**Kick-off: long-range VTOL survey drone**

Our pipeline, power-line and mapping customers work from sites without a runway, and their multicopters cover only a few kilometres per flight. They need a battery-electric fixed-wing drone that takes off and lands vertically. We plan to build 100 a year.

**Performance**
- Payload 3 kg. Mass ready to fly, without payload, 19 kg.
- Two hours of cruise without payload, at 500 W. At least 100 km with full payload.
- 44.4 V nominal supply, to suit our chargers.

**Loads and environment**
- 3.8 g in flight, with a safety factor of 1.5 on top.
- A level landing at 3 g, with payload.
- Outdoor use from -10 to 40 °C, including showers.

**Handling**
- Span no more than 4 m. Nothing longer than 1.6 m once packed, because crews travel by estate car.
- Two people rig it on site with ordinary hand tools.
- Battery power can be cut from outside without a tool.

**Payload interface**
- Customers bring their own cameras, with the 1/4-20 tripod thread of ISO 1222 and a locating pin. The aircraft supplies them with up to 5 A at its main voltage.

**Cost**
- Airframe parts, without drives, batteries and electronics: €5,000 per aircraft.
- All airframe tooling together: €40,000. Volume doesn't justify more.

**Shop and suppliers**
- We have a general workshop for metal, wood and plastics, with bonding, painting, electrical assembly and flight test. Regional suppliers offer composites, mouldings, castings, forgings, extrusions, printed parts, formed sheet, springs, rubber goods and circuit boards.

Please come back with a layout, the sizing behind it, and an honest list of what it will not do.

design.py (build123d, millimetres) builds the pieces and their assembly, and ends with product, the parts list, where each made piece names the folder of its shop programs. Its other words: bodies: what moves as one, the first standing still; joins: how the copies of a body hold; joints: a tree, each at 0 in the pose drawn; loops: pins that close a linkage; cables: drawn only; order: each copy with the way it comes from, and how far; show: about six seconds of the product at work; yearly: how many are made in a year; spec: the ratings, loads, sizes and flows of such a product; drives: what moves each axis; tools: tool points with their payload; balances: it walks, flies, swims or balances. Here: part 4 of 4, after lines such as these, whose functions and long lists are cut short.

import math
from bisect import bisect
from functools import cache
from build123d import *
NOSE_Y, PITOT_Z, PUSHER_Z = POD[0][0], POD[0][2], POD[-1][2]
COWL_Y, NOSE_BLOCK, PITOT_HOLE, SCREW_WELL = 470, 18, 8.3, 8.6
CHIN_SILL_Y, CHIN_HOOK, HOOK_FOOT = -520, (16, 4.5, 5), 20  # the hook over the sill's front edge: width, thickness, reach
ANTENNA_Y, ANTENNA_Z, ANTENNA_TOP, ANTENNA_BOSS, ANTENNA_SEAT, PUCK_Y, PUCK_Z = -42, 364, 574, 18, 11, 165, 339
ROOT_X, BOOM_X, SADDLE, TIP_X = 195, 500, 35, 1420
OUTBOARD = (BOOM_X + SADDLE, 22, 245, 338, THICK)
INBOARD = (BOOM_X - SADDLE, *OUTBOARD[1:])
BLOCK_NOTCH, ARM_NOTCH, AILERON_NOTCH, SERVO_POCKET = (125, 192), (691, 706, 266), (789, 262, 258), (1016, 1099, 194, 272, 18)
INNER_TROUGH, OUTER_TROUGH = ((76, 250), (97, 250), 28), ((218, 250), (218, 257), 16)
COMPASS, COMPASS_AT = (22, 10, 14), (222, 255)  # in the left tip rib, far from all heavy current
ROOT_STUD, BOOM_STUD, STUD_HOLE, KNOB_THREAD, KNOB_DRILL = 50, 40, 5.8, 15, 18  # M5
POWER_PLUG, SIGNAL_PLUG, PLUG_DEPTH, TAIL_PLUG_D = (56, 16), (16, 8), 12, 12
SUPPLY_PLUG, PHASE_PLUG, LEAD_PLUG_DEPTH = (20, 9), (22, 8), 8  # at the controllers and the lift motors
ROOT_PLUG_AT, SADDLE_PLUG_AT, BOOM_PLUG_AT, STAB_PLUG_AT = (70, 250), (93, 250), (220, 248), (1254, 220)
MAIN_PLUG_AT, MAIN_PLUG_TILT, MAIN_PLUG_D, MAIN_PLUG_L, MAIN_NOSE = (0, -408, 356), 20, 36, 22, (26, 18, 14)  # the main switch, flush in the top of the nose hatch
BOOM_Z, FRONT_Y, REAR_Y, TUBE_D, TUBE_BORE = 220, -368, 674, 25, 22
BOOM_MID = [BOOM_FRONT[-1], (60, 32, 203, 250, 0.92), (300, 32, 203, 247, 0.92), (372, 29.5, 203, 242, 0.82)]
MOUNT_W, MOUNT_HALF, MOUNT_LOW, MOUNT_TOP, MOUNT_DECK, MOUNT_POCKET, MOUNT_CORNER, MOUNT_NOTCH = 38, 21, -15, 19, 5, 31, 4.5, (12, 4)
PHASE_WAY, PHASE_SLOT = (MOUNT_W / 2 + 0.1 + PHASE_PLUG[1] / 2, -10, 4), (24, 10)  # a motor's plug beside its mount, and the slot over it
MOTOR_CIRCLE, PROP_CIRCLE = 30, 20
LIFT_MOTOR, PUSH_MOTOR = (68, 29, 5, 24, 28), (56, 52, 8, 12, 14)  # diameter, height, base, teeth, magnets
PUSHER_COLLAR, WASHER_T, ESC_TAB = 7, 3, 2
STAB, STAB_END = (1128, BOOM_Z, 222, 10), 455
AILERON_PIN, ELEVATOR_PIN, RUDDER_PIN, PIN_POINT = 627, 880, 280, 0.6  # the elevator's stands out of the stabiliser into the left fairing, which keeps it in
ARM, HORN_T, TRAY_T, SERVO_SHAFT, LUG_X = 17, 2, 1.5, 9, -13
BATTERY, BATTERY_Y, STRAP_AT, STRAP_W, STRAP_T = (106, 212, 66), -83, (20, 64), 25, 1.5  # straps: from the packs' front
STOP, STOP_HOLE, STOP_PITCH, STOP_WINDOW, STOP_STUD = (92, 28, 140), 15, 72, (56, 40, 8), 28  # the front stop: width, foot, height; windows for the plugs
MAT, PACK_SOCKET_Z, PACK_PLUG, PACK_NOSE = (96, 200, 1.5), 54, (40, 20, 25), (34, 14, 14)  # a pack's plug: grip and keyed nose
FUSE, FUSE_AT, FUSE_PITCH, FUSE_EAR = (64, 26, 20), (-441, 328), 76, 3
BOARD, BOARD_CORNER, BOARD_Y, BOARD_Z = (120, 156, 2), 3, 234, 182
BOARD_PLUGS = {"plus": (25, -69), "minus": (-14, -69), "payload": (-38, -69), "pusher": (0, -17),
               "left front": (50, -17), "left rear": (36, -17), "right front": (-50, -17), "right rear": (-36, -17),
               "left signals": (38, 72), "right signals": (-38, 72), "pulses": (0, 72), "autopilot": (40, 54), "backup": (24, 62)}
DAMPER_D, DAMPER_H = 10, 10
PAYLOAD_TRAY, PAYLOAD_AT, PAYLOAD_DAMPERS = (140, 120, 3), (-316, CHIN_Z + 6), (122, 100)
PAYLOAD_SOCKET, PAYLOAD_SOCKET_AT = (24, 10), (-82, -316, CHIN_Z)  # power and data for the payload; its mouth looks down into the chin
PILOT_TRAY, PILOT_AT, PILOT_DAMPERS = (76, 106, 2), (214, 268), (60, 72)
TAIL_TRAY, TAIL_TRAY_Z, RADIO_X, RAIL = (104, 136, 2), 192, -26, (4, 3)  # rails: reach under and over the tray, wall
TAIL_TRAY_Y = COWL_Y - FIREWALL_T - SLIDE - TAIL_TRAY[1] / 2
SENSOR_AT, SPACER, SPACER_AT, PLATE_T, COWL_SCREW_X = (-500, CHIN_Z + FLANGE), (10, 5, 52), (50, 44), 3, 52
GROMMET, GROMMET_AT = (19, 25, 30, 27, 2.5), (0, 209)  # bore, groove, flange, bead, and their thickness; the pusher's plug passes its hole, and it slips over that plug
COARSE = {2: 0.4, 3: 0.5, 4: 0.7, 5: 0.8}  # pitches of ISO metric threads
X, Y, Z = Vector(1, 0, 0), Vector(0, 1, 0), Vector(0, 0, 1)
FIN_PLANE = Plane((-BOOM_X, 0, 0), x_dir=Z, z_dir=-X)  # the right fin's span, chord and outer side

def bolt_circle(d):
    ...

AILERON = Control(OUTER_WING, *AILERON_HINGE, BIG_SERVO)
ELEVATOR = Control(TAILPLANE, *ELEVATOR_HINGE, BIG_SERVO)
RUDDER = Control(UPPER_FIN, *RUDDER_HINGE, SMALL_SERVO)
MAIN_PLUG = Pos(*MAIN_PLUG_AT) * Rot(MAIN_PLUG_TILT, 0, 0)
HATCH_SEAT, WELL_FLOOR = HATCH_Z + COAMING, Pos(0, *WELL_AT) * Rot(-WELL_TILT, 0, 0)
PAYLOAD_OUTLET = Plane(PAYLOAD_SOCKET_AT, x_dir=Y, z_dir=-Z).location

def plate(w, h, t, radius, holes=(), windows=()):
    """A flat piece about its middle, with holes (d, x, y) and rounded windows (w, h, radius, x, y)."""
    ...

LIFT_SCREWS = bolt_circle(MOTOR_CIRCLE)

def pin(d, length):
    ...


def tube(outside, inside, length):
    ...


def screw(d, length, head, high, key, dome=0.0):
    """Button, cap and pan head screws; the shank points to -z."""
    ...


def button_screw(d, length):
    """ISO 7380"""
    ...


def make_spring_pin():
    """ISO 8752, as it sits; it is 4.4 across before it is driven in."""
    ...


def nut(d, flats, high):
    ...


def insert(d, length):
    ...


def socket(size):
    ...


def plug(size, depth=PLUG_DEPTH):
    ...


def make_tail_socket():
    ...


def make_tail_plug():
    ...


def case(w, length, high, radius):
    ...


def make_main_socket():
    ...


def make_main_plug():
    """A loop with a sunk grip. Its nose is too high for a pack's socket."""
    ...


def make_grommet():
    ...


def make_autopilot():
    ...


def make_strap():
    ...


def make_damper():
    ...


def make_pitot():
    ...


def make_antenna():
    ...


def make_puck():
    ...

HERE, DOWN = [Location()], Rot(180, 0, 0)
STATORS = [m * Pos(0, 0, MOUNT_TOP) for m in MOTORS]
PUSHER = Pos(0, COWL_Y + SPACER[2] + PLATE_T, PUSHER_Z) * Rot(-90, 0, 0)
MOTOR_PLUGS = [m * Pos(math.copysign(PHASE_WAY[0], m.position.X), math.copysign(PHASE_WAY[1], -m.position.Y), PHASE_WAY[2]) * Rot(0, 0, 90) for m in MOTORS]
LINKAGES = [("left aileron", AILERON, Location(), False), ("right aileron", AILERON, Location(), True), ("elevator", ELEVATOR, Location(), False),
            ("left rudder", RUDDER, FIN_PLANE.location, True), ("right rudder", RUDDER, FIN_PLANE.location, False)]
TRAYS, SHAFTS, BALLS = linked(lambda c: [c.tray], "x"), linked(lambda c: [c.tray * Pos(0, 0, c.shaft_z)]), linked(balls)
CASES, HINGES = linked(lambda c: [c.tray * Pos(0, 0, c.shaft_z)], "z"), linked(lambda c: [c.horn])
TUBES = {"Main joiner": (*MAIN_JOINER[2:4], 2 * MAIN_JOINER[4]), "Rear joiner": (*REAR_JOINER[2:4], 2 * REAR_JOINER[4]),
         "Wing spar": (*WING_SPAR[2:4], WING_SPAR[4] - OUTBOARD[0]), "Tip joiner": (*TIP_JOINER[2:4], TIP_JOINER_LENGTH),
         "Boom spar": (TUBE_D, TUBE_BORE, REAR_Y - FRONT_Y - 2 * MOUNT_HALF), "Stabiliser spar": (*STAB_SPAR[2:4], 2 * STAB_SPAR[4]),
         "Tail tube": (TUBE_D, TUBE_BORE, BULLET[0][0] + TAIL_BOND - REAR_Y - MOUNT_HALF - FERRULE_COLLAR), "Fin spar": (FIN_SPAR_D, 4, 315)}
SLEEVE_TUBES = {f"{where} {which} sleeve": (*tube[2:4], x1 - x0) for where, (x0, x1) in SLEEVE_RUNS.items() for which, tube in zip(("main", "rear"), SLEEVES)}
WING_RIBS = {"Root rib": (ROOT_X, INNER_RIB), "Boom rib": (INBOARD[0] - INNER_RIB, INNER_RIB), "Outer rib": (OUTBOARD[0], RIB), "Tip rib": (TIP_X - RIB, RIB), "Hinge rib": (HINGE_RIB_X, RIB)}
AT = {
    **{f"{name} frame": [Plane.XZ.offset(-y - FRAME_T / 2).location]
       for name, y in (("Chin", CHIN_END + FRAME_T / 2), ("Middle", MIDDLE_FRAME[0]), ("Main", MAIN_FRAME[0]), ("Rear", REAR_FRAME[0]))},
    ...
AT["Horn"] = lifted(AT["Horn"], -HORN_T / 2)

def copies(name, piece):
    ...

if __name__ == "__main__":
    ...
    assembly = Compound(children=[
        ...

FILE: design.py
        *copies("Grommet", make_grommet()),  # Grommet
        *copies("Battery strap", make_strap()),  # Battery strap
        *copies("Damper", make_damper()),  # Damper
        *copies("Autopilot damper", make_damper()),  # Autopilot damper
        *copies("Autopilot", make_autopilot()),  # Autopilot
        *copies("Data radio", case(40, 70, 16, 2)),  # Data radio
        *copies("Airspeed sensor", case(26, 22, 12, 1)),  # Airspeed sensor
        *copies("GNSS puck", make_puck()),  # GNSS puck
        *copies("Compass", plate(*COMPASS, 1)),  # Compass
        *copies("Pitot", make_pitot()),  # Pitot
        *copies("Antenna", make_antenna()),  # Antenna
        *copies("Main socket", make_main_socket()),  # Main socket
        *copies("Main plug", make_main_plug()),  # Main plug
        *copies("Root socket", socket(POWER_PLUG)),  # Root socket
        *copies("Root plug", plug(POWER_PLUG)),  # Root plug
        *copies("Signal socket", socket(SIGNAL_PLUG)),  # Signal socket
        *copies("Signal plug", plug(SIGNAL_PLUG)),  # Signal plug
        *copies("Tail socket", make_tail_socket()),  # Tail socket
        *copies("Tail plug", make_tail_plug()),  # Tail plug

        *copies("Supply plug", plug(SUPPLY_PLUG, LEAD_PLUG_DEPTH)),  # Supply plug
        *copies("Phase plug", plug(PHASE_PLUG, LEAD_PLUG_DEPTH)),  # Phase plug
        *copies("Phase socket", socket(PHASE_PLUG)),  # Phase socket
        *copies("Payload socket", socket(PAYLOAD_SOCKET)),  # Payload socket
        *copies("Stabiliser pin", pin(4, 24)),  # Stabiliser pin
        *copies("Spring pin", make_spring_pin()),  # Spring pin
        *copies("Pitot nut", nut(8, 13, 9.2)),  # Pitot nut
        *copies("Antenna nut", nut(10, 16, 5)),  # Antenna nut
        *copies("Pusher nut", nut(8, 13, 9.2)),  # Pusher nut
        *copies("Link nut", nut(2, 4, 1.6)),  # Link nut
        *copies("Pusher washer", tube(16, 8.4, 1.6)),  # Pusher washer
        *copies("Leg screw, nylon patch", button_screw(5, 20)),  # Leg screw, nylon patch
        *copies("Spacer screw, thread lock", screw(4, 60, 7, 4, 3)),  # Spacer screw, thread lock
        *copies("Propeller screw, thread lock", button_screw(3, 16)),  # Propeller screw, thread lock
        *copies("Link screw, thread lock", screw(2, 8, 3.8, 2, 1.5)),  # Link screw, thread lock
        *copies("Motor screw, thread lock", button_screw(4, 10)),  # Motor screw, thread lock
        *copies("Boom screw, nylon patch", button_screw(4, 10)),  # Boom screw, nylon patch
        *copies("Tail lock screw, nylon patch", button_screw(4, 10)),  # Tail lock screw, nylon patch
        *copies("Hatch screw, nylon patch", button_screw(4, 10)),  # Hatch screw, nylon patch
        *copies("Controller screw, thread lock", button_screw(3, 6)),  # Controller screw, thread lock
        *copies("Latch screw, nylon patch", button_screw(3, 6)),  # Latch screw, nylon patch
        *copies("Damper screw, nylon patch", button_screw(3, 6)),  # Damper screw, nylon patch
        *copies("Board screw, nylon patch", button_screw(3, 6)),  # Board screw, nylon patch
        *copies("Firewall screw, nylon patch", button_screw(3, 8)),  # Firewall screw, nylon patch
        *copies("Fuse screw, nylon patch", button_screw(3, 8)),  # Fuse screw, nylon patch
        *copies("Cowl screw, nylon patch", button_screw(3, 8)),  # Cowl screw, nylon patch
        *copies("Servo screw", screw(2.2, 6.5, 4.2, 1.8, 1.5, 0.45)),  # Servo screw
        *copies("Servo tray screw", screw(2.2, 6.5, 4.2, 1.8, 1.5, 0.45)),  # Servo tray screw
        *copies("Controller insert", insert(3, 5)),  # Controller insert
        *copies("Latch insert", insert(3, 5)),  # Latch insert
        *copies("Pod insert", insert(3, 5)),  # Pod insert
        *copies("Boom insert", insert(4, 8)),  # Boom insert
        *copies("Hatch insert", insert(4, 8)),  # Hatch insert
    ])


# ================================================================ product
def each(name, *numbers):
    """The names of a piece's copies: all, or those numbered."""
    return [f"{name}-{k}" for k in numbers or range(1, len(AT.get(name, HERE)) + 1)]


def some(name, group, size):
    """The copies in the group-th lot of that size, counted from 0."""
    return each(name, *range(group * size + 1, (group + 1) * size + 1))


def xyz(v):
    return [round(c, 4) for c in v]


def place_of(copy):
    name, _, number = copy.rpartition("-")
    return Plane(AT.get(name, HERE)[int(number) - 1])


def made(material, finish, *names):
    return {name: {"folder": name.lower().replace(" ", "_"), "material": material, "finish": finish} for name in names}


def handed(*names):
    return [f"{name} {side}" for name in names for side in SIDES]


def standard(size, *names):
    return {name: {"bought": size, **({"finish": "brass"} if "INSERT" in size else {"material": "stainless steel 304", "finish": "stainless steel"})} for name in names}


def unit(name, material, finish, grams, **more):
    return {"bought": name, "material": material, "finish": finish, "grams": grams, **more}


def thread(male, d, pitch, start, end):
    return {"male": male, "d": d, "pitch": pitch, "from": xyz(start), "to": xyz(end)}


def tapped(holes, thickness):
    return [thread(False, d, COARSE[d], (x, y, 0), (x, y, thickness)) for d, x, y in holes]


SIDES, CARBON, PHENOLIC = ("left", "right"), 1.55, 1.35  # g/cm3
LIFT_NAME = "brushless outrunner motor 6215, 210 rpm/V, 44.4 V, 2800 W, sensorless, with two ball bearings"
PUSH_NAME = "brushless outrunner motor 4835, 200 rpm/V, 44.4 V, 2300 W, sensorless, with two ball bearings"
SERVO_NAME = "digital servo 35.5 x 15, 7.4 V, 2 N m, steel gears, magnetic encoder, with arm"
RUDDER_SERVO_NAME = "digital wing servo 30 x 10, 7.4 V, 1 N m, steel gears, magnetic encoder, with arm"
ARM_THREAD = [thread(False, 2, 0.4, (0, 0, -ARM), (-HORN_T, 0, -ARM))]
DAMPER_THREADS = [thread(True, 3, 0.5, (0, 0, 0), (0, 0, -5)), thread(False, 3, 0.5, (0, 0, DAMPER_H), (0, 0, DAMPER_H - 5))]
ALU, BLACK = "aluminium 6061-T6", "black anodised aluminium"

pieces = {
    **made("ASA", "white paint", "Nose hatch", "Chin cover", *handed("Pod skin", "Inner upper skin", "Inner lower skin", "Outer upper skin", "Outer lower skin")),
    **made("PA12", "white plastic", "Nose block", "Hatch sill", "Deck sill", "Chin sill", "Chin lug", "Chin hook", "Front hatch post", "Rear hatch post", "Antenna seat", "Spine strip", "Plug collar",
           "Front floor", "Centre floor", "Rear floor", "Firewall ring", "Avionics bridge", "Boom bush", "Latch boss", *handed("Chin pad", "Rear web", "Servo frame", "Spar block")),
    **made("PA12", "black plastic", "Leg pad"), **made("foam", "white foam", *handed("Inner core", "Outer core")), **made("foam", "black foam", "Socket cushion", "Back pad"),
    **made("PA12", "white paint", "Cowl", "Controller well", "Avionics hatch", "Front arm top", "Rear arm top", "Servo tray", "Servo tray right", "Lower fin",
           *handed("Wing root", "Wing tip", "Aileron", "Boom saddle", "Front arm bottom", "Rear arm bottom", "Tail fairing", "Fin", "Rudder", "Stabiliser", "Elevator", "Rudder tray")),
    **made("plywood", "plywood", "Chin frame", "Middle frame", "Main frame", "Rear frame", *WING_RIBS),
    **made(ALU, "aluminium", "Firewall", "Hardpoint", "Payload tray", "Avionics tray", "Tail tray", "Spacer", "Motor plate", "Root tongue", "Outer tongue"),
    **made(ALU, BLACK, "Latch", "Horn", "Propeller washer"),
    **made("aluminium 7075-T6", BLACK, "Front motor mount", "Rear motor mount", "Tail ferrule", "Root knob", "Boom knob"),
    **made("aluminium 7075-T6", "black paint", "Leg arch"), **made("aluminium 5052-H32", "aluminium", "Battery stop", "Battery tray"),
    **made("stainless steel 304", "stainless steel", "Aileron pin", "Elevator pin", "Rudder pin"),
    **made("FR4", "green", "Power board"),
    **{name: unit(f"roll-wrapped {fibre} tube {d} x {inside}, cut to {length:g}" + " and cross-drilled" * (name == "Boom spar"), fibre, finish, round(density * math.pi * (d * d - inside * inside) * length / 4000))
       for tubes, fibre, finish, density in ((TUBES, "carbon fibre", "#1c1c1e plastic", CARBON), (SLEEVE_TUBES, "phenolic laminate", "#8a5a30 plastic", PHENOLIC))
       for name, (d, inside, length) in tubes.items()},
    "Lift stator": unit(LIFT_NAME, "aluminium", "#2a2a2c paint", 240, threads=tapped([(4, x, y) for x, y in LIFT_SCREWS], LIFT_MOTOR[2] + 1.9)),
    "Lift bell": unit(LIFT_NAME, "aluminium", "#2a2a2c paint", 135, threads=[thread(False, 3, 0.5, (x, y, LIFT_MOTOR[1]), (x, y, LIFT_MOTOR[1] - 5)) for x, y in bolt_circle(PROP_CIRCLE)]),
    "Pusher stator": unit(PUSH_NAME, "aluminium", "#2a2a2c paint", 270, threads=tapped([(4, x, y) for x, y in LIFT_SCREWS], PUSH_MOTOR[2] + 1.9)),
    "Pusher bell": unit(PUSH_NAME, "aluminium", "#2a2a2c paint", 180, threads=[thread(True, 8, 1.25, (0, 0, PUSH_MOTOR[1] + PUSHER_COLLAR + 10), (0, 0, PUSH_MOTOR[1] + PUSHER_COLLAR + 28))]),
    "Propeller CW": unit("carbon propeller 20 x 7 inch, clockwise", "carbon fibre", "#232326 plastic", 48),
    "Propeller CCW": unit("carbon propeller 20 x 7 inch, anticlockwise", "carbon fibre", "#232326 plastic", 48),
    "Pusher propeller": unit("glass-filled nylon propeller 16 x 10 inch", "PA6-GF30", "#8d8d8a plastic", 55),
    "Motor controller": unit("brushless motor controller (ESC) 12S 80 A, sealed, with heat sink and sockets", "aluminium", "#1b1b1d paint", 90),
    "Servo case": unit(SERVO_NAME, "aluminium", "#2a2a2c paint", 38), "Servo output": unit(SERVO_NAME, "aluminium", "#2a2a2c paint", 3, threads=ARM_THREAD),
    "Rudder servo case": unit(RUDDER_SERVO_NAME, "aluminium", "#2a2a2c paint", 24), "Rudder servo output": unit(RUDDER_SERVO_NAME, "aluminium", "#2a2a2c paint", 3, threads=ARM_THREAD),
    "Link ball": unit("ball link M2", "stainless steel 304", "stainless steel", 0.5),
    "Link eye": unit("ball link M2", "PA6", "black plastic", 0.4, threads=[thread(False, 2, 0.4, (17, 0, 0), (9, 0, 0))]),
    "Battery": unit("lithium battery pack 6S 22.2 V 30 Ah, with protection and thermistor", "PVC", "#2b3a55 plastic", 3450),
    "Battery mat": unit("self-adhesive anti-slip battery mat", "silicone", "black rubber", 35),
    "Battery plug": unit("keyed two-pole anti-spark plug, 10 mm poles, 200 A, 400 A for 30 s", "PA6", "#c0281e plastic", 32),
    "Main fuse": unit("covered fuse holder with bolt-down fuse 175 A 70 V", "PA6", "black plastic", 55),
    "Grommet": unit("snap-in rubber grommet, bore 19, for a hole of 25 in a wall of 4", "rubber EPDM", "black rubber", 3),
    "Battery strap": unit("hook-and-loop battery strap 25 wide", "fabric", "black fabric", 14),
    "Damper": unit("rubber vibration damper 10 x 10, M3 stud and M3 nut", "rubber CR", "black rubber", 3, threads=DAMPER_THREADS),
    "Autopilot damper": unit("silicone gel vibration damper 10 x 10, 1.2 N/mm, M3 stud and M3 nut", "silicone", "#7fa8c8 rubber", 2, threads=DAMPER_THREADS),
    "Autopilot": unit("autopilot 5 V 3 W with two supply inputs, three inertial sensors and two barometers", "ABS", "#e0711c plastic", 75),
    "Data radio": unit("data and control radio 900 MHz, 5 V 3 W", "aluminium", "aluminium", 55),
    "Airspeed sensor": unit("differential pressure sensor 5 V, I2C", "ABS", "black plastic", 8),
    "GNSS puck": unit("GNSS receiver 5 V with arming switch", "ASA", "#232326 plastic", 35), "Compass": unit("three-axis compass 5 V, CAN bus, potted", "ABS", "black plastic", 5),
    "Pitot": unit("pitot-static tube with M8 stud", "aluminium", "aluminium", 12, threads=[thread(True, 8, 1.25, (0, 0, -10), (0, 0, -30))]),
    "Antenna": unit("whip antenna 900 MHz with M10 bulkhead stud", "TPU", "black plastic", 35, threads=[thread(True, 10, 1.5, (0, 0, -2), (0, 0, -19))]),
    "Main socket": unit("keyed anti-spark panel socket, two 10 mm poles, 200 A, 400 A for 30 s", "PA6", "#e0b020 plastic", 36),
    "Main plug": unit("anti-spark loop plug with sealing ring, main switch 200 A, 400 A for 30 s", "PA6", "#c0281e plastic", 30),
    "Root socket": unit("panel socket 4 x 65 A and 12 signal poles", "PA6", "black plastic", 18), "Root plug": unit("panel plug 4 x 65 A and 12 signal poles", "PA6", "black plastic", 18),
    "Signal socket": unit("panel socket, 8 poles 5 A", "PA6", "black plastic", 2), "Signal plug": unit("panel plug, 8 poles 5 A", "PA6", "black plastic", 2),
    "Tail socket": unit("keyed round socket, 6 poles 5 A", "PA6", "black plastic", 1), "Tail plug": unit("keyed round plug, 6 poles 5 A", "PA6", "black plastic", 2),
    "Supply plug": unit("keyed plug 2 x 70 A and 2 signal poles", "PA6", "#e0b020 plastic", 4), "Payload socket": unit("panel socket 2 x 15 A and 6 signal poles", "PA6", "black plastic", 5),
    "Phase plug": unit("keyed motor plug 3 x 70 A", "PA6", "#e0b020 plastic", 4), "Phase socket": unit("keyed motor socket 3 x 70 A", "PA6", "#e0b020 plastic", 4),
    "Spring pin": unit("slotted spring pin ISO 8752 4 x 30", "stainless spring steel 301", "stainless steel", 1.7),
    **standard(f"ROD M2x{AILERON.rod - 20}", "Aileron pushrod"), **standard(f"ROD M2x{ELEVATOR.rod - 20}", "Tail pushrod"), **standard("ISO2338 4x24", "Stabiliser pin"),
    **standard(f"ROD M5x{ROOT_STUD}", "Root stud, nylon patch"), **standard(f"ROD M5x{BOOM_STUD}", "Boom stud, nylon patch"), **standard(f"ROD M5x{STOP_STUD}", "Stop stud, nylon patch"),
    **standard("ISO4032 M2", "Link nut"), **standard("ISO4035 M10", "Antenna nut"), **standard("ISO7040 M8", "Pusher nut", "Pitot nut"), **standard("ISO7089 M8", "Pusher washer"),
    **standard("ISO7380 M5x20", "Leg screw, nylon patch"), **standard("ISO4762 M4x60", "Spacer screw, thread lock"), **standard("ISO7380 M3x16", "Propeller screw, thread lock"), **standard("ISO4762 M2x8", "Link screw, thread lock"),
    **standard("ISO7380 M4x10", "Motor screw, thread lock", "Boom screw, nylon patch", "Tail lock screw, nylon patch", "Hatch screw, nylon patch"), **standard("ISO7380 M3x8", "Cowl screw, nylon patch", "Fuse screw, nylon patch", "Firewall screw, nylon patch"),
    **standard("ISO7380 M3x6", "Controller screw, thread lock", "Latch screw, nylon patch", "Damper screw, nylon patch", "Board screw, nylon patch"), **standard("TAPPING 2.2x6.5", "Servo screw", "Servo tray screw"),
    **standard("INSERT M3x5", "Controller insert", "Latch insert", "Pod insert"), **standard("INSERT M4x8", "Boom insert", "Hatch insert"),
}

joins, bodies, joints, loops, drives = [], {"airframe": []}, [], [], []


def join(how, host, *others):
    joins.extend([other, host, how] for other in others)


def put(names, way, travel):
    return {"put": [names] if isinstance(names, str) else names, "from": xyz(way), "travel": travel}


def path(name, *moves):
    return {"put": [name], "path": [xyz(m) for m in moves]}


def first(*names):
    return {"put": list(names)}


def axial(names, travel=20, way=1):
    """One step for each copy, which comes in along its own z."""
    return [put(name, place_of(name).z_dir * way, travel) for name in names]


def inserts(host, names):
    join("press", host, *names)  # the knurled inserts are melted in with a hot iron
    return axial(names, 10)


def group(name, steps, way, travel):
    return [{"group": name, "steps": steps}, put(f"@{name}", way, travel)]


def hinge(name, on, at, axis, reach=None):
    joints.append({"name": name, "type": "hinge", "on": on, "moves": name, "at": xyz(at), "axis": xyz(axis), **({"range": [-reach, reach]} if reach else {})})


def linkage(k, surface, wire, panel):
    """Servo, tray, horn and pushrod of the k-th control surface: its bodies and joints, and the steps that fit them."""
    name, small = LINKAGES[k][0], k > 2
    tray = ("Servo tray-1", "Servo tray right-1", "Servo tray-2", "Rudder tray left-1", "Rudder tray right-1")[k]
    case, output = (f"Rudder servo {part}-{k - 2}" if small else f"Servo {part}-{k + 1}" for part in ("case", "output"))
    rod, horn = f"Aileron pushrod-{k + 1}" if k < 2 else f"Tail pushrod-{k - 1}", f"Horn-{k + 1}"
    ball, eye, bolt, lock = (some(piece, k, 2) for piece in ("Link ball", "Link eye", "Link screw, thread lock", "Link nut"))
    shaft, out, reach = Plane(SHAFTS[k]), -Plane(TRAYS[k]).z_dir, 20 if k < 2 else 25
    bodies.update({name: [*surface, horn, ball[1], bolt[1]], f"{name} servo": [output, ball[0], bolt[0]], f"{name} pushrod": [rod, *eye, *lock]})
    hinge(f"{name} servo", "airframe", shaft.origin, shaft.x_dir, reach)
    hinge(f"{name} pushrod", f"{name} servo", BALLS[2 * k].position, shaft.x_dir)
    hinge(name, "airframe", HINGES[k].position, shaft.x_dir)
    loops.append({"between": [f"{name} pushrod", name], "at": xyz(BALLS[2 * k + 1].position), "axis": xyz(shaft.x_dir)})
    drives.append({"joint": f"{name} servo", "by": [case, output], "rated": 0.33 if small else 0.65, "peak": 1 if small else 2, "speed": 400})
    join("glue", surface[0], horn, *surface[1:])
    join("glue", panel, wire)  # a dab of flexible glue at one end only, which is cut to draw the pin
    along = place_of(eye[0]).x_dir
    return [*group(name, [first(surface[0]), *[put(half, -X, 10) for half in surface[1:]], put(horn, out, 25)], Y, 70),
            *axial([wire], (AILERON_PIN, AILERON_PIN, ELEVATOR_PIN, RUDDER_PIN, RUDDER_PIN)[k] + 10),
            *group(f"{name} servo", [first(tray), put([case, output], -out, 30), *axial(some("Servo screw", k, 2), 8)], out, 30), *axial(some("Servo tray screw", k, 4)),
            *group(f"{name} pushrod", [first(rod), put(lock[0], -along, 15), put(lock[1], along, 15), put([eye[0], ball[0]], -along, 10), put([eye[1], ball[1]], along, 10)], out, 20), *axial(bolt, 10)]


def rotor(k):
    """The k-th lift rotor: its body, joint and drive, and the steps that fit its propeller."""
    name, stator_copy, bell_copy = f"{('front', 'rear')[k // 2]} {SIDES[k % 2]} rotor", f"Lift stator-{k + 1}", f"Lift bell-{k + 1}"
    blades, washer = ("Propeller CW-1", "Propeller CCW-1", "Propeller CCW-2", "Propeller CW-2")[k], f"Propeller washer-{k + 1}"
    bodies[name] = [bell_copy, blades, washer, *some("Propeller screw, thread lock", k, 4)]
    hinge(name, "airframe", STATORS[k].position + Z * 10, Z * (-1 if k in (0, 3) else 1))
    drives.append({"joint": name, "by": [stator_copy, bell_copy], "rated": 1.9, "peak": 3, "speed": 45000})
    return [put(blades, Z, 20), put(washer, Z, 20), put(some("Propeller screw, thread lock", k, 4), Z, 20)]


def controller(k, way):
    """The k-th controller, which is plugged to the leads that come out of its seat, and then screwed on."""
    case_copy, plugs = f"Motor controller-{k + 1}", [f"Supply plug-{k + 1}", f"Phase plug-{k + 1}"]
    join("press", case_copy, *plugs)  # held by their spring contacts
    return [*group(f"controller {k + 1}", [first(case_copy), *axial(plugs, 10)], way, 30), put(some("Controller screw, thread lock", k, 4), way, 20)]


def pod_steps():
    """Frames, sills and floors are bonded into the left skin; the right skin closes the pod."""
    skins, roots = ([f"{name} {side}-1" for side in SIDES] for name in ("Pod skin", "Wing root"))
    sleeves = "Pod main sleeve-1", "Pod rear sleeve-1"
    spanning = [f"{name}-1" for name in ("Nose block", "Hatch sill", "Deck sill", "Chin sill", "Antenna seat", "Spine strip", "Controller well", "Front floor", "Centre floor", "Rear floor",
                                         "Firewall ring", "Chin frame", "Middle frame", "Main frame", "Rear frame")]
    sockets = []
    for n, skin, root in zip((1, 2), skins, roots):
        cushion, socket_copy = f"Socket cushion-{n}", f"Root socket-{n}"
        join("glue", skin, root, *spanning)
        join("glue", root, cushion, *sleeves)
        join("glue", cushion, socket_copy)
        sockets += axial([cushion, socket_copy])
    join("glue", skins[0], skins[1])
    join("glue", "Chin frame-1", "Chin sill-1", *each("Chin lug"))
    join("glue", "Chin sill-1", "Payload socket-1")
    join("glue", "Avionics bridge-1", *sleeves)
    join("glue", "Hatch sill-1", "Main socket-1")
    join("glue", "Front floor-1", "Hardpoint-1", "Middle frame-1")
    join("glue", "Rear floor-1", "Hardpoint-2")
    for host, box in (("Chin sill", "Airspeed sensor"), ("Tail tray", "Data radio"), ("Avionics tray", "Autopilot"), ("Battery tray", "Back pad")):
        join("glue", f"{host}-1", f"{box}-1")  # double-sided tape
    inside = {
        "chin": [first("Chin sill-1"), *inserts("Chin sill-1", some("Pod insert", 0, 4)), *axial(["Payload socket-1"]), put("Chin frame-1", -Z, 20), put(each("Chin lug"), -Y, 20),
                 *inserts("Chin lug-1", ["Hatch insert-5"]), *inserts("Chin lug-2", ["Hatch insert-6"]), put("Airspeed sensor-1", Z, 20)],
        "hatch sill": [first("Hatch sill-1"), *inserts("Hatch sill-1", some("Hatch insert", 0, 2) + each("Pod insert", 17, 18)), *axial(["Main socket-1"], 30)],
        "deck sill": [first("Deck sill-1"), *inserts("Deck sill-1", some("Hatch insert", 1, 2))],
        "battery bay": [first("Front floor-1"), put("Hardpoint-1", Z, 20), *group("sled", [first("Battery tray-1"), put("Back pad-1", -Y, 40)], Y, 350), put("Middle frame-1", Z, 200)],
        "centre floor": [first("Centre floor-1"), *inserts("Centre floor-1", some("Pod insert", 2, 4))],
        "rear floor": [first("Rear floor-1"), put("Hardpoint-2", Z, 20)],
        "controller well": [first("Controller well-1"), *inserts("Controller well-1", some("Controller insert", 4, 4))],
        "firewall ring": [first("Firewall ring-1"), *inserts("Firewall ring-1", some("Pod insert", 3, 4))],
        "antenna": [first("Antenna seat-1"), put("Antenna-1", Z, 30), *axial(["Antenna nut-1"])]}
    pusher = [first("Motor plate-1"), put(["Pusher stator-1", "Pusher bell-1"], Y, 20), put(some("Motor screw, thread lock", 4, 4), -Y, 20)]
    return [first(skins[0]), put(["Nose block-1", "Spine strip-1", "Main frame-1", "Rear frame-1"], -X, 130), put("Pitot-1", -Y, 40), *axial(["Pitot nut-1"]),
            *(step for name, steps in inside.items() for step in group(name, steps, -X, 130)), put(skins[1], -X, 130),
            put(list(sleeves), X, 330), put(roots[0], X, 110), put(roots[1], -X, 110), *sockets,
            path("Power board-1", (0, 0, 19), (0, 330, 0)), put(each("Board screw, nylon patch"), Z, 20),
            put("Main fuse-1", -Z, 160), put(each("Fuse screw, nylon patch"), -Z, 160),
            *group("tail tray", [first("Tail tray-1"), put("Data radio-1", Z, 20)], Y, 150),
            *group("firewall", [first("Firewall-1"), put("Grommet-1", Y, 10)], Y, 20), put(each("Firewall screw, nylon patch"), Y, 20),
            *group("avionics bridge", [first("Avionics bridge-1"), *inserts("Avionics bridge-1", some("Pod insert", 1, 4))], Z, 100),
            put(each("Leg pad"), -Z, 20), put(each("Leg arch"), -Z, 20), put(each("Leg screw, nylon patch"), -Z, 25), put(each("Damper") + each("Autopilot damper"), Z, 20),
            path("Payload tray-1", (0, 0, 3), (0, 35, 0), (0, 0, 170)), put("Avionics tray-1", Z, 70), put(each("Damper screw, nylon patch"), Z, 20), put("Autopilot-1", Z, 70),
            put(each("Spacer"), Y, 20), *group("pusher", pusher, Y, 20), put(each("Spacer screw, thread lock"), Y, 70), *controller(4, Plane(WELL_FLOOR).z_dir),
            put("Cowl-1", Y, 160), put(each("Cowl screw, nylon patch"), Y, 90)]


def boom_steps(k):
    """One boom with its two lift drives, from the saddle out. Spring pins set the spar in the saddle and the mounts on the spar, while the glue is wet."""
    saddle, spar, n = f"Boom saddle {SIDES[k]}-1", f"Boom spar-{k + 1}", k + 1
    mounts, pins = (f"Front motor mount-{n}", f"Rear motor mount-{n}"), some("Spring pin", k, 3)
    arms = [(f"{end} arm top-{n}", f"{end} arm bottom {SIDES[k]}-1") for end in ("Front", "Rear")]
    join("glue", spar, saddle, *mounts, *arms[0], *arms[1])
    join("glue", saddle, f"Signal socket-{n}", f"Root plug-{n + 2}")
    join("glue", mounts[1], f"Tail socket-{n}")
    for host, pin_copy in zip((mounts[0], saddle, mounts[1]), pins):
        join("press", host, pin_copy)
    steps = [first(saddle), *inserts(saddle, some("Controller insert", k, 8)), *axial([f"Signal socket-{n}"]), *axial([f"Root plug-{n + 2}"], way=-1), put(spar, -Y, 750),
             put(mounts[0], -Y, 50), put(mounts[1], Y, 50), put(pins, -Z, 40), put(f"Tail socket-{n}", Y, 70)]
    for mount, (top, bottom), motor in zip(mounts, arms, (k, k + 2)):
        socket_copy, plug_copy = f"Phase socket-{motor + 1}", f"Phase plug-{motor + 6}"
        join("glue", top, bottom)
        join("glue", mount, socket_copy)
        join("press", socket_copy, plug_copy)  # held by its spring contacts, and by the motor over it
        steps += [put(socket_copy, Z, 40), put(bottom, -Z, 30), put(top, Z, 40), put(plug_copy, Z, 30),
                  put([f"Lift stator-{motor + 1}", f"Lift bell-{motor + 1}"], Z, 20), put(some("Motor screw, thread lock", motor, 4), -Z, 50)]
    return steps + controller(2 * k, -Z) + controller(2 * k + 1, -Z)


def thumb_screw(head, stud, travel=60):
    """A knob with its stud locked in."""
    join("glue", head, stud)  # screwed home with permanent locking compound
    return group(f"thumb screw with {head.lower()}", [first(head), put(stud, -Z, 20)], Z, travel)


def panel_steps(k, panel, ribs, frame, tubes, fittings=()):
    """A wing panel: the core is bonded into the lower skin, the frame of ribs and tubes is laid into the core's troughs, and the upper skin closes it."""
    lower, upper, core = (f"{panel} {part} {SIDES[k]}-1" for part in ("lower skin", "upper skin", "core"))
    for skin in (lower, upper):
        join("glue", skin, core, *ribs)
    join("glue", lower, upper, *fittings)
    join("glue", core, *tubes)
    return [first(lower), *[put(name, Z, 40) for name in (*fittings, core)], *group(f"{SIDES[k]} {panel.lower()} frame", frame, Z, 50), put(upper, Z, 40)]


def wing_steps(k):
    """One wing, which slides onto the joiners panel by panel."""
    n, out = k + 1, X * (1 - 2 * k)
    web, bay, tip, aileron, spar_block = (f"{name} {SIDES[k]}-1" for name in ("Rear web", "Servo frame", "Wing tip", "Aileron", "Spar block"))
    (root_rib, boom_rib, outer_rib, tip_rib, hinge_rib), bushes, latch_inserts = [f"{name}-{n}" for name in WING_RIBS], some("Boom bush", k, 2), some("Latch insert", k, 2)
    inner_sleeves, outer_sleeves = ([f"{where} {which} sleeve-{n}" for which in ("main", "rear")] for where in ("Inner", "Outer"))
    spar, boss, compass = f"Wing spar-{n}", f"Latch boss-{n}", ["Compass-1"] * (k == 0)
    join("glue", root_rib, f"Root tongue-{n}", f"Root plug-{n}", *inner_sleeves)
    join("glue", boom_rib, f"Root socket-{n + 2}", *bushes, *inner_sleeves)
    join("glue", outer_rib, f"Outer tongue-{n}", f"Signal plug-{n}", spar, spar_block, *outer_sleeves)
    join("glue", spar_block, spar, *outer_sleeves)
    join("glue", tip_rib, spar, *compass)
    join("glue", f"Outer upper skin {SIDES[k]}-1", web, hinge_rib)
    join("glue", tip, f"Tip joiner-{n}")
    inner = [first(root_rib), put(f"Root tongue-{n}", out, 100), put(f"Root plug-{n}", -out, 20), put(inner_sleeves, out, 10), put(boom_rib, out, 10), put(f"Root socket-{n + 2}", out, 20),
             put(bushes, -out, 20), *(step for bush, nut_copy in zip(bushes, some("Boom insert", k, 2)) for step in inserts(bush, [nut_copy]))]
    outer = [first(outer_rib), put(f"Outer tongue-{n}", out, 50), put(f"Signal plug-{n}", -out, 20), put([*outer_sleeves, spar], out, 10), put(spar_block, out, 890), put(tip_rib, out, 10),
             *[put(name, out, 20) for name in compass]]
    inboard = [*panel_steps(k, "Inner", (root_rib, boom_rib), inner, inner_sleeves), *group(f"{SIDES[k]} boom", boom_steps(k), out, 20), put(some("Boom screw, nylon patch", k, 2), out, 90)]
    outboard = [*panel_steps(k, "Outer", (outer_rib, tip_rib), outer, [spar], (web, hinge_rib, bay, boss)), *inserts(boss, latch_inserts[:1]), *linkage(k, [aileron], f"Aileron pin-{n}", web)]
    return [*group(f"{SIDES[k]} inner wing", inboard, out, 520), *thumb_screw(f"Root knob-{n}", f"Root stud, nylon patch-{n}"),
            *group(f"{SIDES[k]} outer wing", outboard, out, 180), *thumb_screw(f"Boom knob-{n}", f"Boom stud, nylon patch-{n}"),
            *group(f"{SIDES[k]} tip", [first(tip), put(f"Tip joiner-{n}", -out, 130), *inserts(tip, latch_inserts[1:])], out, 110),
            *axial([f"Latch-{n}", *some("Latch screw, nylon patch", k, 2)])]


def tail_steps():
    """The ferrules are locked in their waxed mounts first, and the tubes bonded over them there, so that tubes and lock screws line up."""
    halves = "Stabiliser left-1", "Stabiliser right-1"
    join("glue", halves[1], halves[0], "Stabiliser spar-1", "Signal plug-3", "Stabiliser pin-2")
    join("glue", halves[0], "Stabiliser spar-1", "Stabiliser pin-1")
    join("glue", "Tail fairing right-1", "Signal socket-3")
    steps = [first(halves[1]), put("Stabiliser spar-1", X, 560), put(halves[0], X, 440), put("Signal plug-3", -X, 20), put("Stabiliser pin-1", X, 20), put("Stabiliser pin-2", -X, 20),
             *linkage(2, ["Elevator left-1", "Elevator right-1"], "Elevator pin-1", halves[0])]
    ferrules = []
    for k, side in enumerate(SIDES):
        n, body, upper, latch_inserts = k + 1, f"Tail fairing {side}-1", f"Fin {side}-1", some("Latch insert", k + 2, 2)
        join("glue", body, upper, f"Lower fin-{n}", f"Fin spar-{n}", f"Tail tube-{n}")
        join("glue", upper, f"Fin spar-{n}")
        join("glue", f"Tail ferrule-{n}", f"Tail tube-{n}", f"Tail plug-{n}")
        parts = [first(body), *inserts(body, latch_inserts[1:]), *[put("Signal socket-3", X, 20)] * k, put(upper, Z, 20), put(f"Lower fin-{n}", -Z, 20), put(f"Fin spar-{n}", Z, 330),
                 *linkage(3 + k, [f"Rudder {side}-1"], f"Rudder pin-{n}", upper), put(f"Tail tube-{n}", -Y, 100)]
        ferrules += group(f"{side} ferrule", [first(f"Tail ferrule-{n}"), put(f"Tail plug-{n}", -Y, 20)], Y, 130)
        steps += [*inserts(halves[k], latch_inserts[:1]), *group(f"{side} fin", parts, X * (1 - 2 * k), 40), *axial([f"Latch-{k + 3}", *some("Latch screw, nylon patch", k + 2, 2)])]
    return [*ferrules, put(each("Tail lock screw, nylon patch"), -Z, 25), *group("tail", steps, Y, 130)]


def closing_steps():
    """Propellers, batteries and hatches; the main plug goes in last, from outside."""
    bodies["pusher"] = ["Pusher bell-1", "Pusher propeller-1", "Pusher washer-1", "Pusher nut-1"]
    hinge("pusher", "airframe", PUSHER.position + Y * 25, Y)
    drives.append({"joint": "pusher", "by": ["Pusher stator-1", "Pusher bell-1"], "rated": 1.2, "peak": 2.5, "speed": 45000})
    join("glue", "Avionics hatch-1", "GNSS puck-1")  # double-sided foam tape
    posts, pads = ["Front hatch post-1", "Rear hatch post-1", "Plug collar-1"], ["Chin pad left-1", "Chin pad right-1", "Chin hook-1"]
    join("glue", "Nose hatch-1", *posts)
    join("glue", "Chin cover-1", *pads)
    join("glue", "Battery-1", "Battery mat-1")
    for host, plug_copy in (*zip(each("Battery"), each("Battery plug")), ("Main socket-1", "Main plug-1")):
        join("press", host, plug_copy)  # held by its spring contacts, and pulled by hand
    for strap in each("Battery strap"):
        join("tie", strap, *each("Battery"))  # drawn through the tray's slots, round both packs, and closed by hook and loop
    return [*(step for k in range(4) for step in rotor(k)), *(put(name, Y, 40) for name in bodies["pusher"][1:]),
            {"group": "lower pack", "steps": [first("Battery-1"), put("Battery mat-1", Z, 10)]},
            path("@lower pack", (0, 0, BATTERY[2]), (0, -150, 0), (0, 0, 160)), path("Battery-2", (0, 0, 1), (0, -150, 0), (0, 0, 160)), put("Battery stop-1", Z, 220),
            *(step for n in (1, 2) for step in thumb_screw(f"Root knob-{n + 2}", f"Stop stud, nylon patch-{n}", 230)),
            {"put": each("Battery strap"), "in_place": "tied"}, put(each("Battery plug"), -Y, 20),
            {"group": "chin cover", "steps": [first("Chin cover-1"), put(pads, Z, 50)]}, path("@chin cover", (0, -CHIN_HOOK[2] - 1, 0), (0, 0, -80)),
            *group("nose hatch", [first("Nose hatch-1"), put(posts, -Z, 50)], Z, 30),
            put("Avionics hatch-1", Z, 30), put("GNSS puck-1", Z, 20), *axial(each("Hatch screw, nylon patch"), 45), *axial(["Main plug-1"], 45)]


# Cables are drawn in before skins and shells close, and the halves of each panel plug are bonded while mated, so that they line up
order = [*pod_steps(), put("Main joiner-1", X, 1000), put("Rear joiner-1", X, 900), *wing_steps(0), *wing_steps(1), *tail_steps(), *closing_steps()]

# Supply rails
#   44.4 V, 105 A in hover, 300 A for seconds: two 6S packs, in series through the 175 A fuse and the main plug, to the M8 terminals of the power board; 6 AWG, plus beside minus
#   44.4 V, 4 x 26 A in hover and 62 A at most: a 60 A fuse and an XT90 outlet for each lift controller of 80 A, root and saddle plugs; three phases from each to its motor; 12 AWG
#   44.4 V, 14 A in cruise and 52 A at most: a 60 A fuse and an XT90 outlet, pusher controller of 80 A; three phases to the pusher; 12 AWG
#   44.4 V, 5 A: a fuse and an XT30 outlet, payload socket, whose data lines run to the autopilot
#   7.4 V, 3 x 5 A: three regulators, each behind its own fuse, for left aileron and rudder (4.5 A stalled), right aileron and rudder, and elevator (3 A); root, saddle, outer and tail plugs
#   5.2 V, 2 x 3 A: two regulators, each behind its own fuse, for the autopilot's two inputs; from there GNSS puck with arming switch, airspeed sensor and radio; the compass in the left wing
#   Each servo and controller has its pulse line from the autopilot. The motors have no brakes or encoders.
#   The arming switch and the radio's motor cut stop the pulses to all five controllers; the main plug, pulled from outside without a tool, cuts all power.
cables = []
RED, BLACK_WIRE, SIGNAL, PHASES = "#c0281e rubber", "black rubber", "#808080 rubber", ("#e0c020 rubber", "#2050c0 rubber", "black rubber")


def cable(d, finish, *points, side=1):
    points = [Vector(side * p[0], p[1], p[2]) for p in map(tuple, points)]
    ways = [(b - a).normalized() for a, b in zip(points, points[1:])]
    ways = [ways[0], *((a + b).normalized() for a, b in zip(ways, ways[1:])), ways[-1]]
    cables.append({"d": d, "finish": finish, "through": [["airframe", xyz(p), xyz(way)] for p, way in zip(points, ways)]})


def abreast(d, finishes, route, side=1):
    """Wires side by side: each stop of the route is a point and the step from one wire to the next."""
    for k, finish in enumerate(finishes):
        cable(d, finish, *[Vector(p) + Vector(step) * (k - (len(finishes) - 1) / 2) for p, step in route], side=side)


def bight(start, way, slopes):
    """The stops of wires that lie one over the other and run along y, in bends from each of the slopes to the next."""
    stops, at = [], Vector(start)
    for a, b in zip(slopes, slopes[1:]):
        count = math.ceil(abs(b - a) / 45)
        turn = math.radians(b - a) / count
        for angle in (math.radians(a) + turn * (k + 1) for k in range(count)):
            at += (Y * way * math.cos(angle - turn / 2) + Z * math.sin(angle - turn / 2)) * 2 * BIGHT_RADIUS * abs(math.sin(turn / 2))
            stops.append((at, WIRE_Z * math.cos(angle) - WIRE_Y * way * math.sin(angle)))
    return stops


def servo_lead(step, *points, side=1, pulses=1):
    """Minus, plus and a pulse line for each servo, as a flat lead."""
    abreast(1.3, (BLACK_WIRE, RED, *[SIGNAL] * pulses), [(p, step * 1.35) for p in points], side)


def on_board(name, high=0):
    x, y = BOARD_PLUGS[name]
    return Vector(x, BOARD_Y + y, BOARD_Z + BOARD[2] + high)


def at_servo(control, foil=Location()):
    """The last two points of a servo's lead."""
    return [(foil * control.tray * Pos(-5 - control.servo[2] - out, 8, control.shaft_z)).position for out in (14, 0)]


def at_plug(place, depth, x=0, y=0):
    """Where a lead leaves the back of a plug."""
    return (place * Pos(x, y, depth)).position


MAIN_D, LEAD_D, PAIR_X = 8.5, 4.2, 64  # 6 AWG, 12 AWG, and where the main pair runs beside the packs
(LOW_PLUS, LOW_MINUS), (HIGH_PLUS, HIGH_MINUS) = ([at_plug(place, PACK_PLUG[2], x) for x in (-10, 10)] for place in AT["Battery plug"])
LOOP_IN, LOOP_OUT = (at_plug(MAIN_PLUG, -MAIN_PLUG_L, x) for x in (7, -7))
FUSE_IN, FUSE_OUT = (Vector(x, FUSE_AT[0], FUSE_AT[1] - FUSE[2]) for x in (-22, 22))
# The leads from the packs to the fuse and the main plug each lie in a bight, which pays out as the tray slides aft
cable(MAIN_D, RED, LOW_PLUS, LOW_PLUS + Vector(0, -8, 1), (-18, -243, 253), (-74, -279, 303), (-84, -306, 308), (-78, -334, 299), (-37, -385, 257), (-25, -416, 261), FUSE_IN + Vector(0, 3, -14), FUSE_IN)
cable(MAIN_D, RED, FUSE_OUT, FUSE_OUT + Vector(0, 3, -14), (16, -412, 277), (9, -390, 300), LOOP_IN + Vector(0, 4, -12), LOOP_IN)
cable(MAIN_D, BLACK_WIRE, LOOP_OUT, LOOP_OUT + Vector(0, 4, -12), (0, -382, 295), (34, -362, 272), (79, -326, 277), (78, -293, 294), (19, -244, 310), HIGH_MINUS - Y * 10, HIGH_MINUS)
cable(MAIN_D, RED, HIGH_PLUS, HIGH_PLUS + Vector(0, -10, -2), (0, -248, 294), (32, -256, 277), (60, -235, 262), (PAIR_X, -195, 232), (PAIR_X, -150, 210), (PAIR_X, -100, 208), (PAIR_X, 60, 208),
      (PAIR_X - 1, 105, 208), (50, 132, 210), (33, 151, 209), on_board("plus", 10) + Vector(1, -2, 0), on_board("plus"))
cable(MAIN_D, BLACK_WIRE, LOW_MINUS, LOW_MINUS + Vector(1, -8, 0), (24, -242, 243), (50, -240, 244), (PAIR_X, -214, 235), (PAIR_X, -190, 216), (PAIR_X, -150, 200), (PAIR_X, -100, 199), (PAIR_X, 60, 199),
      (PAIR_X - 1, 105, 199), (44, 128, 199), (14, 138, 203), (-6, 152, 206), on_board("minus", 10) + Vector(1, -2, 0), on_board("minus"))
WIRE_X, WIRE_Y, WIRE_Z = (way * (LEAD_D + 0.1) for way in (X, Y, Z))
ROOT_IN, ROOT_OUT, SADDLE_IN, SADDLE_OUT = (x + way * PLUG_DEPTH for x in (ROOT_X, INBOARD[0]) for way in (-1, 1))
POLES, POLE_PITCH, SIGNAL_POLES = (-7, 8), Y * 7.5, 19  # along y from the middle of a root plug: each controller's pair, and the signals
# Every controller's leads lie in bights, so that its plugs can be drawn out of its seat; in the saddles they leave a key's way to the boom screws free
SUPPLY_BIGHTS = (((489, 83, 249), (496, 73, 246), (494, 59, 239), (485, 57, 229), (481, 65, 222), (481, 80, 221)),
                 ((488, 98, 254), (495, 84, 257), (491, 65, 253), (481, 54, 239), (475, 58, 222), (475, 76, 217)))
SUPPLY_STEPS, SUPPLY_RUNS = (WIRE_X * 0.6 + WIRE_Y, WIRE_X + WIRE_Y * 0.2, *[WIRE_X - WIRE_Z * 0.4] * 3, WIRE_X), ((481, 223), (475.5, 217))
PULSE_BIGHTS = (((494, 110, 252), (511, 105, 248), (508, 111, 237), (489, 115, 233)), ((494, 112, 256), (511, 108, 252), (510, 114, 239), (487, 119, 235)))
BIGHT_RADIUS, PHASE_BIGHTS = 18, ((90, -52, 73, -63, 0), (90, 110, -64, 0))  # from a plug between the joiners, and from one outside them

for hand, side in enumerate((1, -1)):
    for k, outlet in enumerate(("left front", "left rear")):
        low, aft, root, saddle = WIRE_Z * -2 * k, WIRE_Y * 2 * k, ROOT_PLUG_AT[0] + POLES[k], SADDLE_PLUG_AT[0] + POLES[k]
        abreast(LEAD_D, (RED, BLACK_WIRE), [(on_board(outlet), Y * 11), (on_board(outlet, 26), Y * 9), (on_board(outlet, 43) + Vector(2, -16, 0) + low * 0.7, (WIRE_Y + WIRE_Z) * 0.7),
                                            (Vector(54, 165, 229.5) + low, WIRE_Z), (Vector(60, 135, 229.5) + low, WIRE_Z), (Vector(65, 101, 233) + low, WIRE_Z),
                                            (Vector(78, 70, 245) + (low + aft) * 0.7, (WIRE_Y + WIRE_Z) * 0.7), *((Vector(x, 59, 250) + aft, WIRE_Y) for x in (104, 140)),
                                            ((ROOT_IN, root, 250), POLE_PITCH)], side)
        abreast(LEAD_D, (RED, BLACK_WIRE), [((ROOT_OUT, root, 250), POLE_PITCH), *(((x, y + 5 * k, 250), WIRE_Z) for x, y in ((232, 71), (330, 78.5), (428, 88))), ((SADDLE_IN, saddle, 250), POLE_PITCH)], side)
        end = at_plug(AT["Supply plug"][2 * hand + k], LEAD_PLUG_DEPTH)
        end, (run, level) = Vector(abs(end.X), end.Y, end.Z), SUPPLY_RUNS[k]
        # Every supply plug has plus, minus and pulses in that order; the right controllers face the other way, so their pairs twist the other way
        abreast(LEAD_D, (RED, BLACK_WIRE), [((SADDLE_OUT, saddle, 250), POLE_PITCH), *zip(SUPPLY_BIGHTS[k], SUPPLY_STEPS), *[((run, y, level), WIRE_X) for y in (105, end.Y - 42) if end.Y > 150],
                                            (end + Vector(-6, -19, 14), WIRE_X + WIRE_Z * 0.3 * side), (end + Vector(-4, -7, 11), WIRE_X * 0.8 + (WIRE_Y + WIRE_Z) * 0.5 * side),
                                            (end - X, POLE_PITCH * side)], side)
        cable(2, SIGNAL, (SADDLE_OUT, SADDLE_PLUG_AT[0] + SIGNAL_POLES + 2.2 * k, 250), *PULSE_BIGHTS[k],
              *[(485 - 2.2 * k, y, 231) for y in (140, end.Y - 17 + 9 * side) if end.Y > 150], end + Vector(-side, 9 * side, 11), end + Y * 8 * side, side=side)
        start, motor_y, way = at_plug(AT["Phase plug"][2 * hand + k], LEAD_PLUG_DEPTH).Y, (FRONT_Y, REAR_Y)[k], 2 * k - 1
        run, socket_y = BOOM_X + 18.3, motor_y + way * (PHASE_WAY[1] - PHASE_PLUG[0] / 2)
        abreast(LEAD_D, PHASES, [((BOOM_X + 16.5, start, end.Z), WIRE_Y * -1.5 * way), *bight((run, start + 2 * way, end.Z), way, PHASE_BIGHTS[(hand + k) % 2]),
                                 ((run, BOOM_MID[-k][0], BOOM_Z), WIRE_Z), ((run, motor_y - way * 290, BOOM_Z), WIRE_Z), ((run, motor_y - way * 85, BOOM_Z), WIRE_Z),
                                 ((BOOM_X + PHASE_WAY[0], socket_y - way * 14, BOOM_Z - 2), WIRE_Z), ((BOOM_X + PHASE_WAY[0], socket_y, BOOM_Z - 2), WIRE_Z * 0.98)], side)
        top = at_plug(MOTOR_PLUGS[2 * k], LEAD_PLUG_DEPTH)
        abreast(LEAD_D, PHASES, [(top, WIRE_Y * 1.5), (top + Vector(-1.5, -way * 0.5 * PHASE_WAY[1], 8), WIRE_Y)], side)
    cable(5, SIGNAL, on_board("left signals"), on_board("left signals", 18) + Vector(4, -6, 0), (62, 260, 212), (68, 200, 216), (71, 145, 220), (73, 112, 224), (77, 98, 232), (87, 86, 245), (104, 80, 250),
          (140, 82, 250), (ROOT_IN, ROOT_PLUG_AT[0] + SIGNAL_POLES, 250), side=side)
    cable(5, SIGNAL, (ROOT_OUT, ROOT_PLUG_AT[0] + SIGNAL_POLES, 250), (232, 83, 250), (330, 90.5, 250), (428, 101, 250), (SADDLE_IN, SADDLE_PLUG_AT[0] + SIGNAL_POLES, 250), side=side)
    cable(3.5, SIGNAL, (SADDLE_OUT, SADDLE_PLUG_AT[0] + SIGNAL_POLES, 254), (491, 116, 250), (492, 124, 238), (490, 145, 233), (489, 172, 238), (492, 203, 245), (508, 218, 248),
          (OUTBOARD[0] - PLUG_DEPTH, *BOOM_PLUG_AT), side=side)
    servo_lead(Z, (OUTBOARD[0] + PLUG_DEPTH, *BOOM_PLUG_AT), (600, 218, 250), (700, *OUTER_TROUGH[0]), (SERVO_POCKET[0] - 40, 218, 252), (SERVO_POCKET[0] - 4, 218, 251.5), *at_servo(AILERON), side=side)
    servo_lead(Z, (SADDLE_OUT, SADDLE_PLUG_AT[0] + SIGNAL_POLES + 4, 246), (482, 122, 240), (478, 130, 231), (478, 165, 230), (476, 270, 228), (481.5, 370, BOOM_Z),
               (481.5, 600, BOOM_Z), (477, 645, BOOM_Z), (475, 663, BOOM_Z - 1), (484, REAR_Y, BOOM_Z - 1), (497, 679, BOOM_Z), (BOOM_X, REAR_Y + MOUNT_HALF - 5.5, BOOM_Z), side=side)
    servo_lead(X, (BOOM_X, REAR_Y + MOUNT_HALF + 8, BOOM_Z + 2), (BOOM_X, 1180, BOOM_Z + 2), (BOOM_X, 1203, BOOM_Z + 5), (BOOM_X, 1209, 237),
               *[Vector(-p.X, p.Y, p.Z) for p in at_servo(RUDDER, FIN_PLANE.location)[1:]], side=side)
cable(2.5, SIGNAL, (OUTBOARD[0] + PLUG_DEPTH, BOOM_PLUG_AT[0] + 4, BOOM_PLUG_AT[1]), (600, 221, 250), (700, 220.5, 250), (SERVO_POCKET[0] - 40, 221, 254), (SERVO_POCKET[0] + 10, 220, 262),
      (SERVO_POCKET[1], 220, 262), (1200, 220, 257), (TIP_X - COMPASS[2], *COMPASS_AT))
servo_lead(Z, (-SADDLE_OUT, SADDLE_PLUG_AT[0] + SIGNAL_POLES + 6, 246), (-480.5, 123, 240), (-476.5, 130, 231), (-476.5, 165, 230), (-474.5, 270, 228), (-480, 370, BOOM_Z), (-480, 600, BOOM_Z),
           (-475.5, 645, BOOM_Z), (-473.5, 664, BOOM_Z - 1), (-484, REAR_Y + 1.5, BOOM_Z - 1), (-496, 680, BOOM_Z), (2 - BOOM_X, REAR_Y + MOUNT_HALF - 5.5, BOOM_Z))
servo_lead(Z, (-BOOM_X, REAR_Y + MOUNT_HALF + 8, BOOM_Z - 2), (-BOOM_X, 1180, BOOM_Z - 2), (-BOOM_X, 1238, BOOM_Z), (-490, 1252, BOOM_Z), (-STAB_END - PLUG_DEPTH, *STAB_PLUG_AT))
servo_lead(Z, (-STAB_END + PLUG_DEPTH, *STAB_PLUG_AT), (-320, 1230, BOOM_Z), (-120, 1218, BOOM_Z), *at_servo(ELEVATOR))
WELL_IN, WELL_OUT, TRAY_TOP = at_plug(AT["Supply plug"][4], LEAD_PLUG_DEPTH), at_plug(AT["Phase plug"][4], LEAD_PLUG_DEPTH), TAIL_TRAY_Z + TAIL_TRAY[2]
abreast(LEAD_D, (RED, BLACK_WIRE), [(on_board("pusher"), Y * 11), (on_board("pusher", 24), Y * 9), ((1, 236, 224), -WIRE_Z), ((3, 290, 226), -WIRE_Z), ((8, 335, 208), -WIRE_Z),
                                    ((13, 364, 214), (WIRE_Y - WIRE_Z) * 0.7), ((15, 373, 238), WIRE_Y), (WELL_IN - Z * 18, POLE_PITCH), (WELL_IN, POLE_PITCH)])
abreast(LEAD_D, PHASES, [(WELL_OUT, WIRE_Y * 1.5), (WELL_OUT - Z * 16, WIRE_Y * 1.2), ((-8, 402, 243), (WIRE_X + WIRE_Y) * 0.8), ((2, 405, 220), WIRE_X * 1.1), ((3, 428, 209), WIRE_X),
                         *(((GROMMET_AT[0], y, GROMMET_AT[1]), WIRE_X) for y in (COWL_Y - 8, COWL_Y + 4)),
                         *((p, WIRE_X) for p in ((4, 498, 215), (0, 515, PUSHER_Z - 20), (0, PUSHER.position.Y, PUSHER_Z - 19.5)))])
PILOT_FRONT, PILOT_REAR, PILOT_Z = PILOT_AT[0] - 42, PILOT_AT[0] + 42, PILOT_AT[1] + DAMPER_H + PILOT_TRAY[2] + 8
for name, x, d in (("pulses", -14, 4), ("autopilot", 18, 3), ("backup", 12, 3)):
    cable(d, SIGNAL, (x, PILOT_REAR, PILOT_Z), (x, 274, PILOT_Z - 3), (x * 1.3, 288, 266), on_board(name, 30) - X * 8 * (x < 0), on_board(name))
cable(2, SIGNAL, (6, PILOT_REAR, PILOT_Z), (8, 280, PILOT_Z - 6), (12, 312, 256), (18, 338, 240), (23, 360, 250), WELL_IN + Vector(4, 4, -18), WELL_IN + Vector(1, 8, -8), WELL_IN + Y * 8)
cable(3, SIGNAL, (-6, PILOT_REAR, PILOT_Z), (-8, 280, PILOT_Z - 6), (-14, 312, 250), (-18, 342, 208), (RADIO_X + 8, TAIL_TRAY_Y - 35, TRAY_TOP + 8))
# The puck's lead lies in a loop, so that the avionics hatch can be laid aside and the lead unplugged
cable(3, SIGNAL, (10, PILOT_FRONT, PILOT_Z), (15, 161, 291), (36, 154, 300), (53, 168, 309), (49, 208, 311), (21, 227, 308), (-3, 207, 306), (-2, 172, 316), (0, PUCK_Y, PUCK_Z - 11), (0, PUCK_Y, PUCK_Z))
cable(2.5, SIGNAL, (-12, PILOT_FRONT, PILOT_Z), (-20, 150, 284), (-54, 124, 280), (-68, 70, 272), (-72, -15, 268), (-74, -300, 274), (-44, -430, 258), (-11, -470, 239), (-9, SENSOR_AT[0] + 11, SENSOR_AT[1] + 6))
PAYLOAD_IN = at_plug(PAYLOAD_OUTLET, -PLUG_DEPTH)
cable(3, SIGNAL, (-18, PILOT_FRONT, PILOT_Z), (-26, 152, 281), (-57, 124, 276), (-71, 70, 268), (-75, -15, 264), (-80, -280, 264), PAYLOAD_IN + Vector(0, -4, 14), PAYLOAD_IN - Y * 6)
abreast(2, (BLACK_WIRE, RED), [(on_board("payload"), X * 5), (on_board("payload", 16), X * 4), ((-50, 140, 206), X * 2.1), ((-64, 105, 204), X * 2.1), ((-66, -15, 208), X * 2.1), ((-66, -150, 228), X * 2.1),
                               ((-78, -270, 256), X * 2.1), (PAYLOAD_IN + Vector(0, 10, 12), X * 2.1), (PAYLOAD_IN + Y * 6, X * 4)])
cable(2.8, BLACK_WIRE, (RADIO_X - 8, TAIL_TRAY_Y - 35, TRAY_TOP + 8), (-46, 335, 218), (-68, 280, 226), (-74, 200, 228), (-78, 145, 230), (-79, 118, 240), (-76, 90, 262), (-68, -15, 280), (-62, -40, 314),
      (-46, ANTENNA_Y, 331), (-12, ANTENNA_Y, 334), (0, ANTENNA_Y, ANTENNA_Z - 19))
for s in (1, -1):  # total and static pressure hoses
    cable(3, "clear", (s * 1.6, NOSE_Y + 37, PITOT_Z), (s * 3, -505, PITOT_Z + 1), (s * 3 + 2, -470, 260), (s * 3 + 4, -458, 249), (s * 3 + 4, -470, 238), (s * 3 + 4, SENSOR_AT[0] + 11, SENSOR_AT[1] + 6))

ROTORS = [joint["name"] for joint in joints if joint["name"].endswith("rotor")]
product = {
    "name": "Twin-boom VTOL fixed-wing drone", "yearly": 100, "balances": True,
    "pieces": pieces, "bodies": bodies, "joins": joins, "joints": joints, "loops": loops, "drives": drives, "cables": cables, "order": order,
    # Balance: the packs slide aft as the payload grows, which keeps the centre of gravity between y = 162 (empty) and 129 (3 kg), 11 to 22% of the mean chord ahead of the neutral point
    "tools": [{"on": "Payload tray-1", "at": [0, PAYLOAD_AT[0], PAYLOAD_AT[1] + DAMPER_H], "payload_kg": 3}],
    "show": [{"move": {**dict.fromkeys(ROTORS, 1440)}, "seconds": 2, "steady": True},
             {"move": {**dict.fromkeys(ROTORS, 2160), "pusher": 720, "left aileron servo": 20, "right aileron servo": 20, "elevator servo": -25}, "seconds": 1.2, "steady": True},
             {"move": {"pusher": 1800, "left aileron servo": -20, "right aileron servo": -20, "elevator servo": 25, "left rudder servo": 25, "right rudder servo": 25}, "seconds": 1.4, "steady": True},
             {"move": {"pusher": 2880, "left aileron servo": 0, "right aileron servo": 0, "elevator servo": 0, "left rudder servo": -25, "right rudder servo": -25}, "seconds": 1.4, "steady": True}],
    # Power and hours are those of cruise without payload; with 3 kg they are 590 W and 1.7 hours, and hover takes 4.6 kW
    "spec": {"size": [3500, None, ANTENNA_TOP], "grams": 19000, "volts": 44.4, "watts": 500, "run_hours": 2, "use": "aircraft, outdoor"},
}
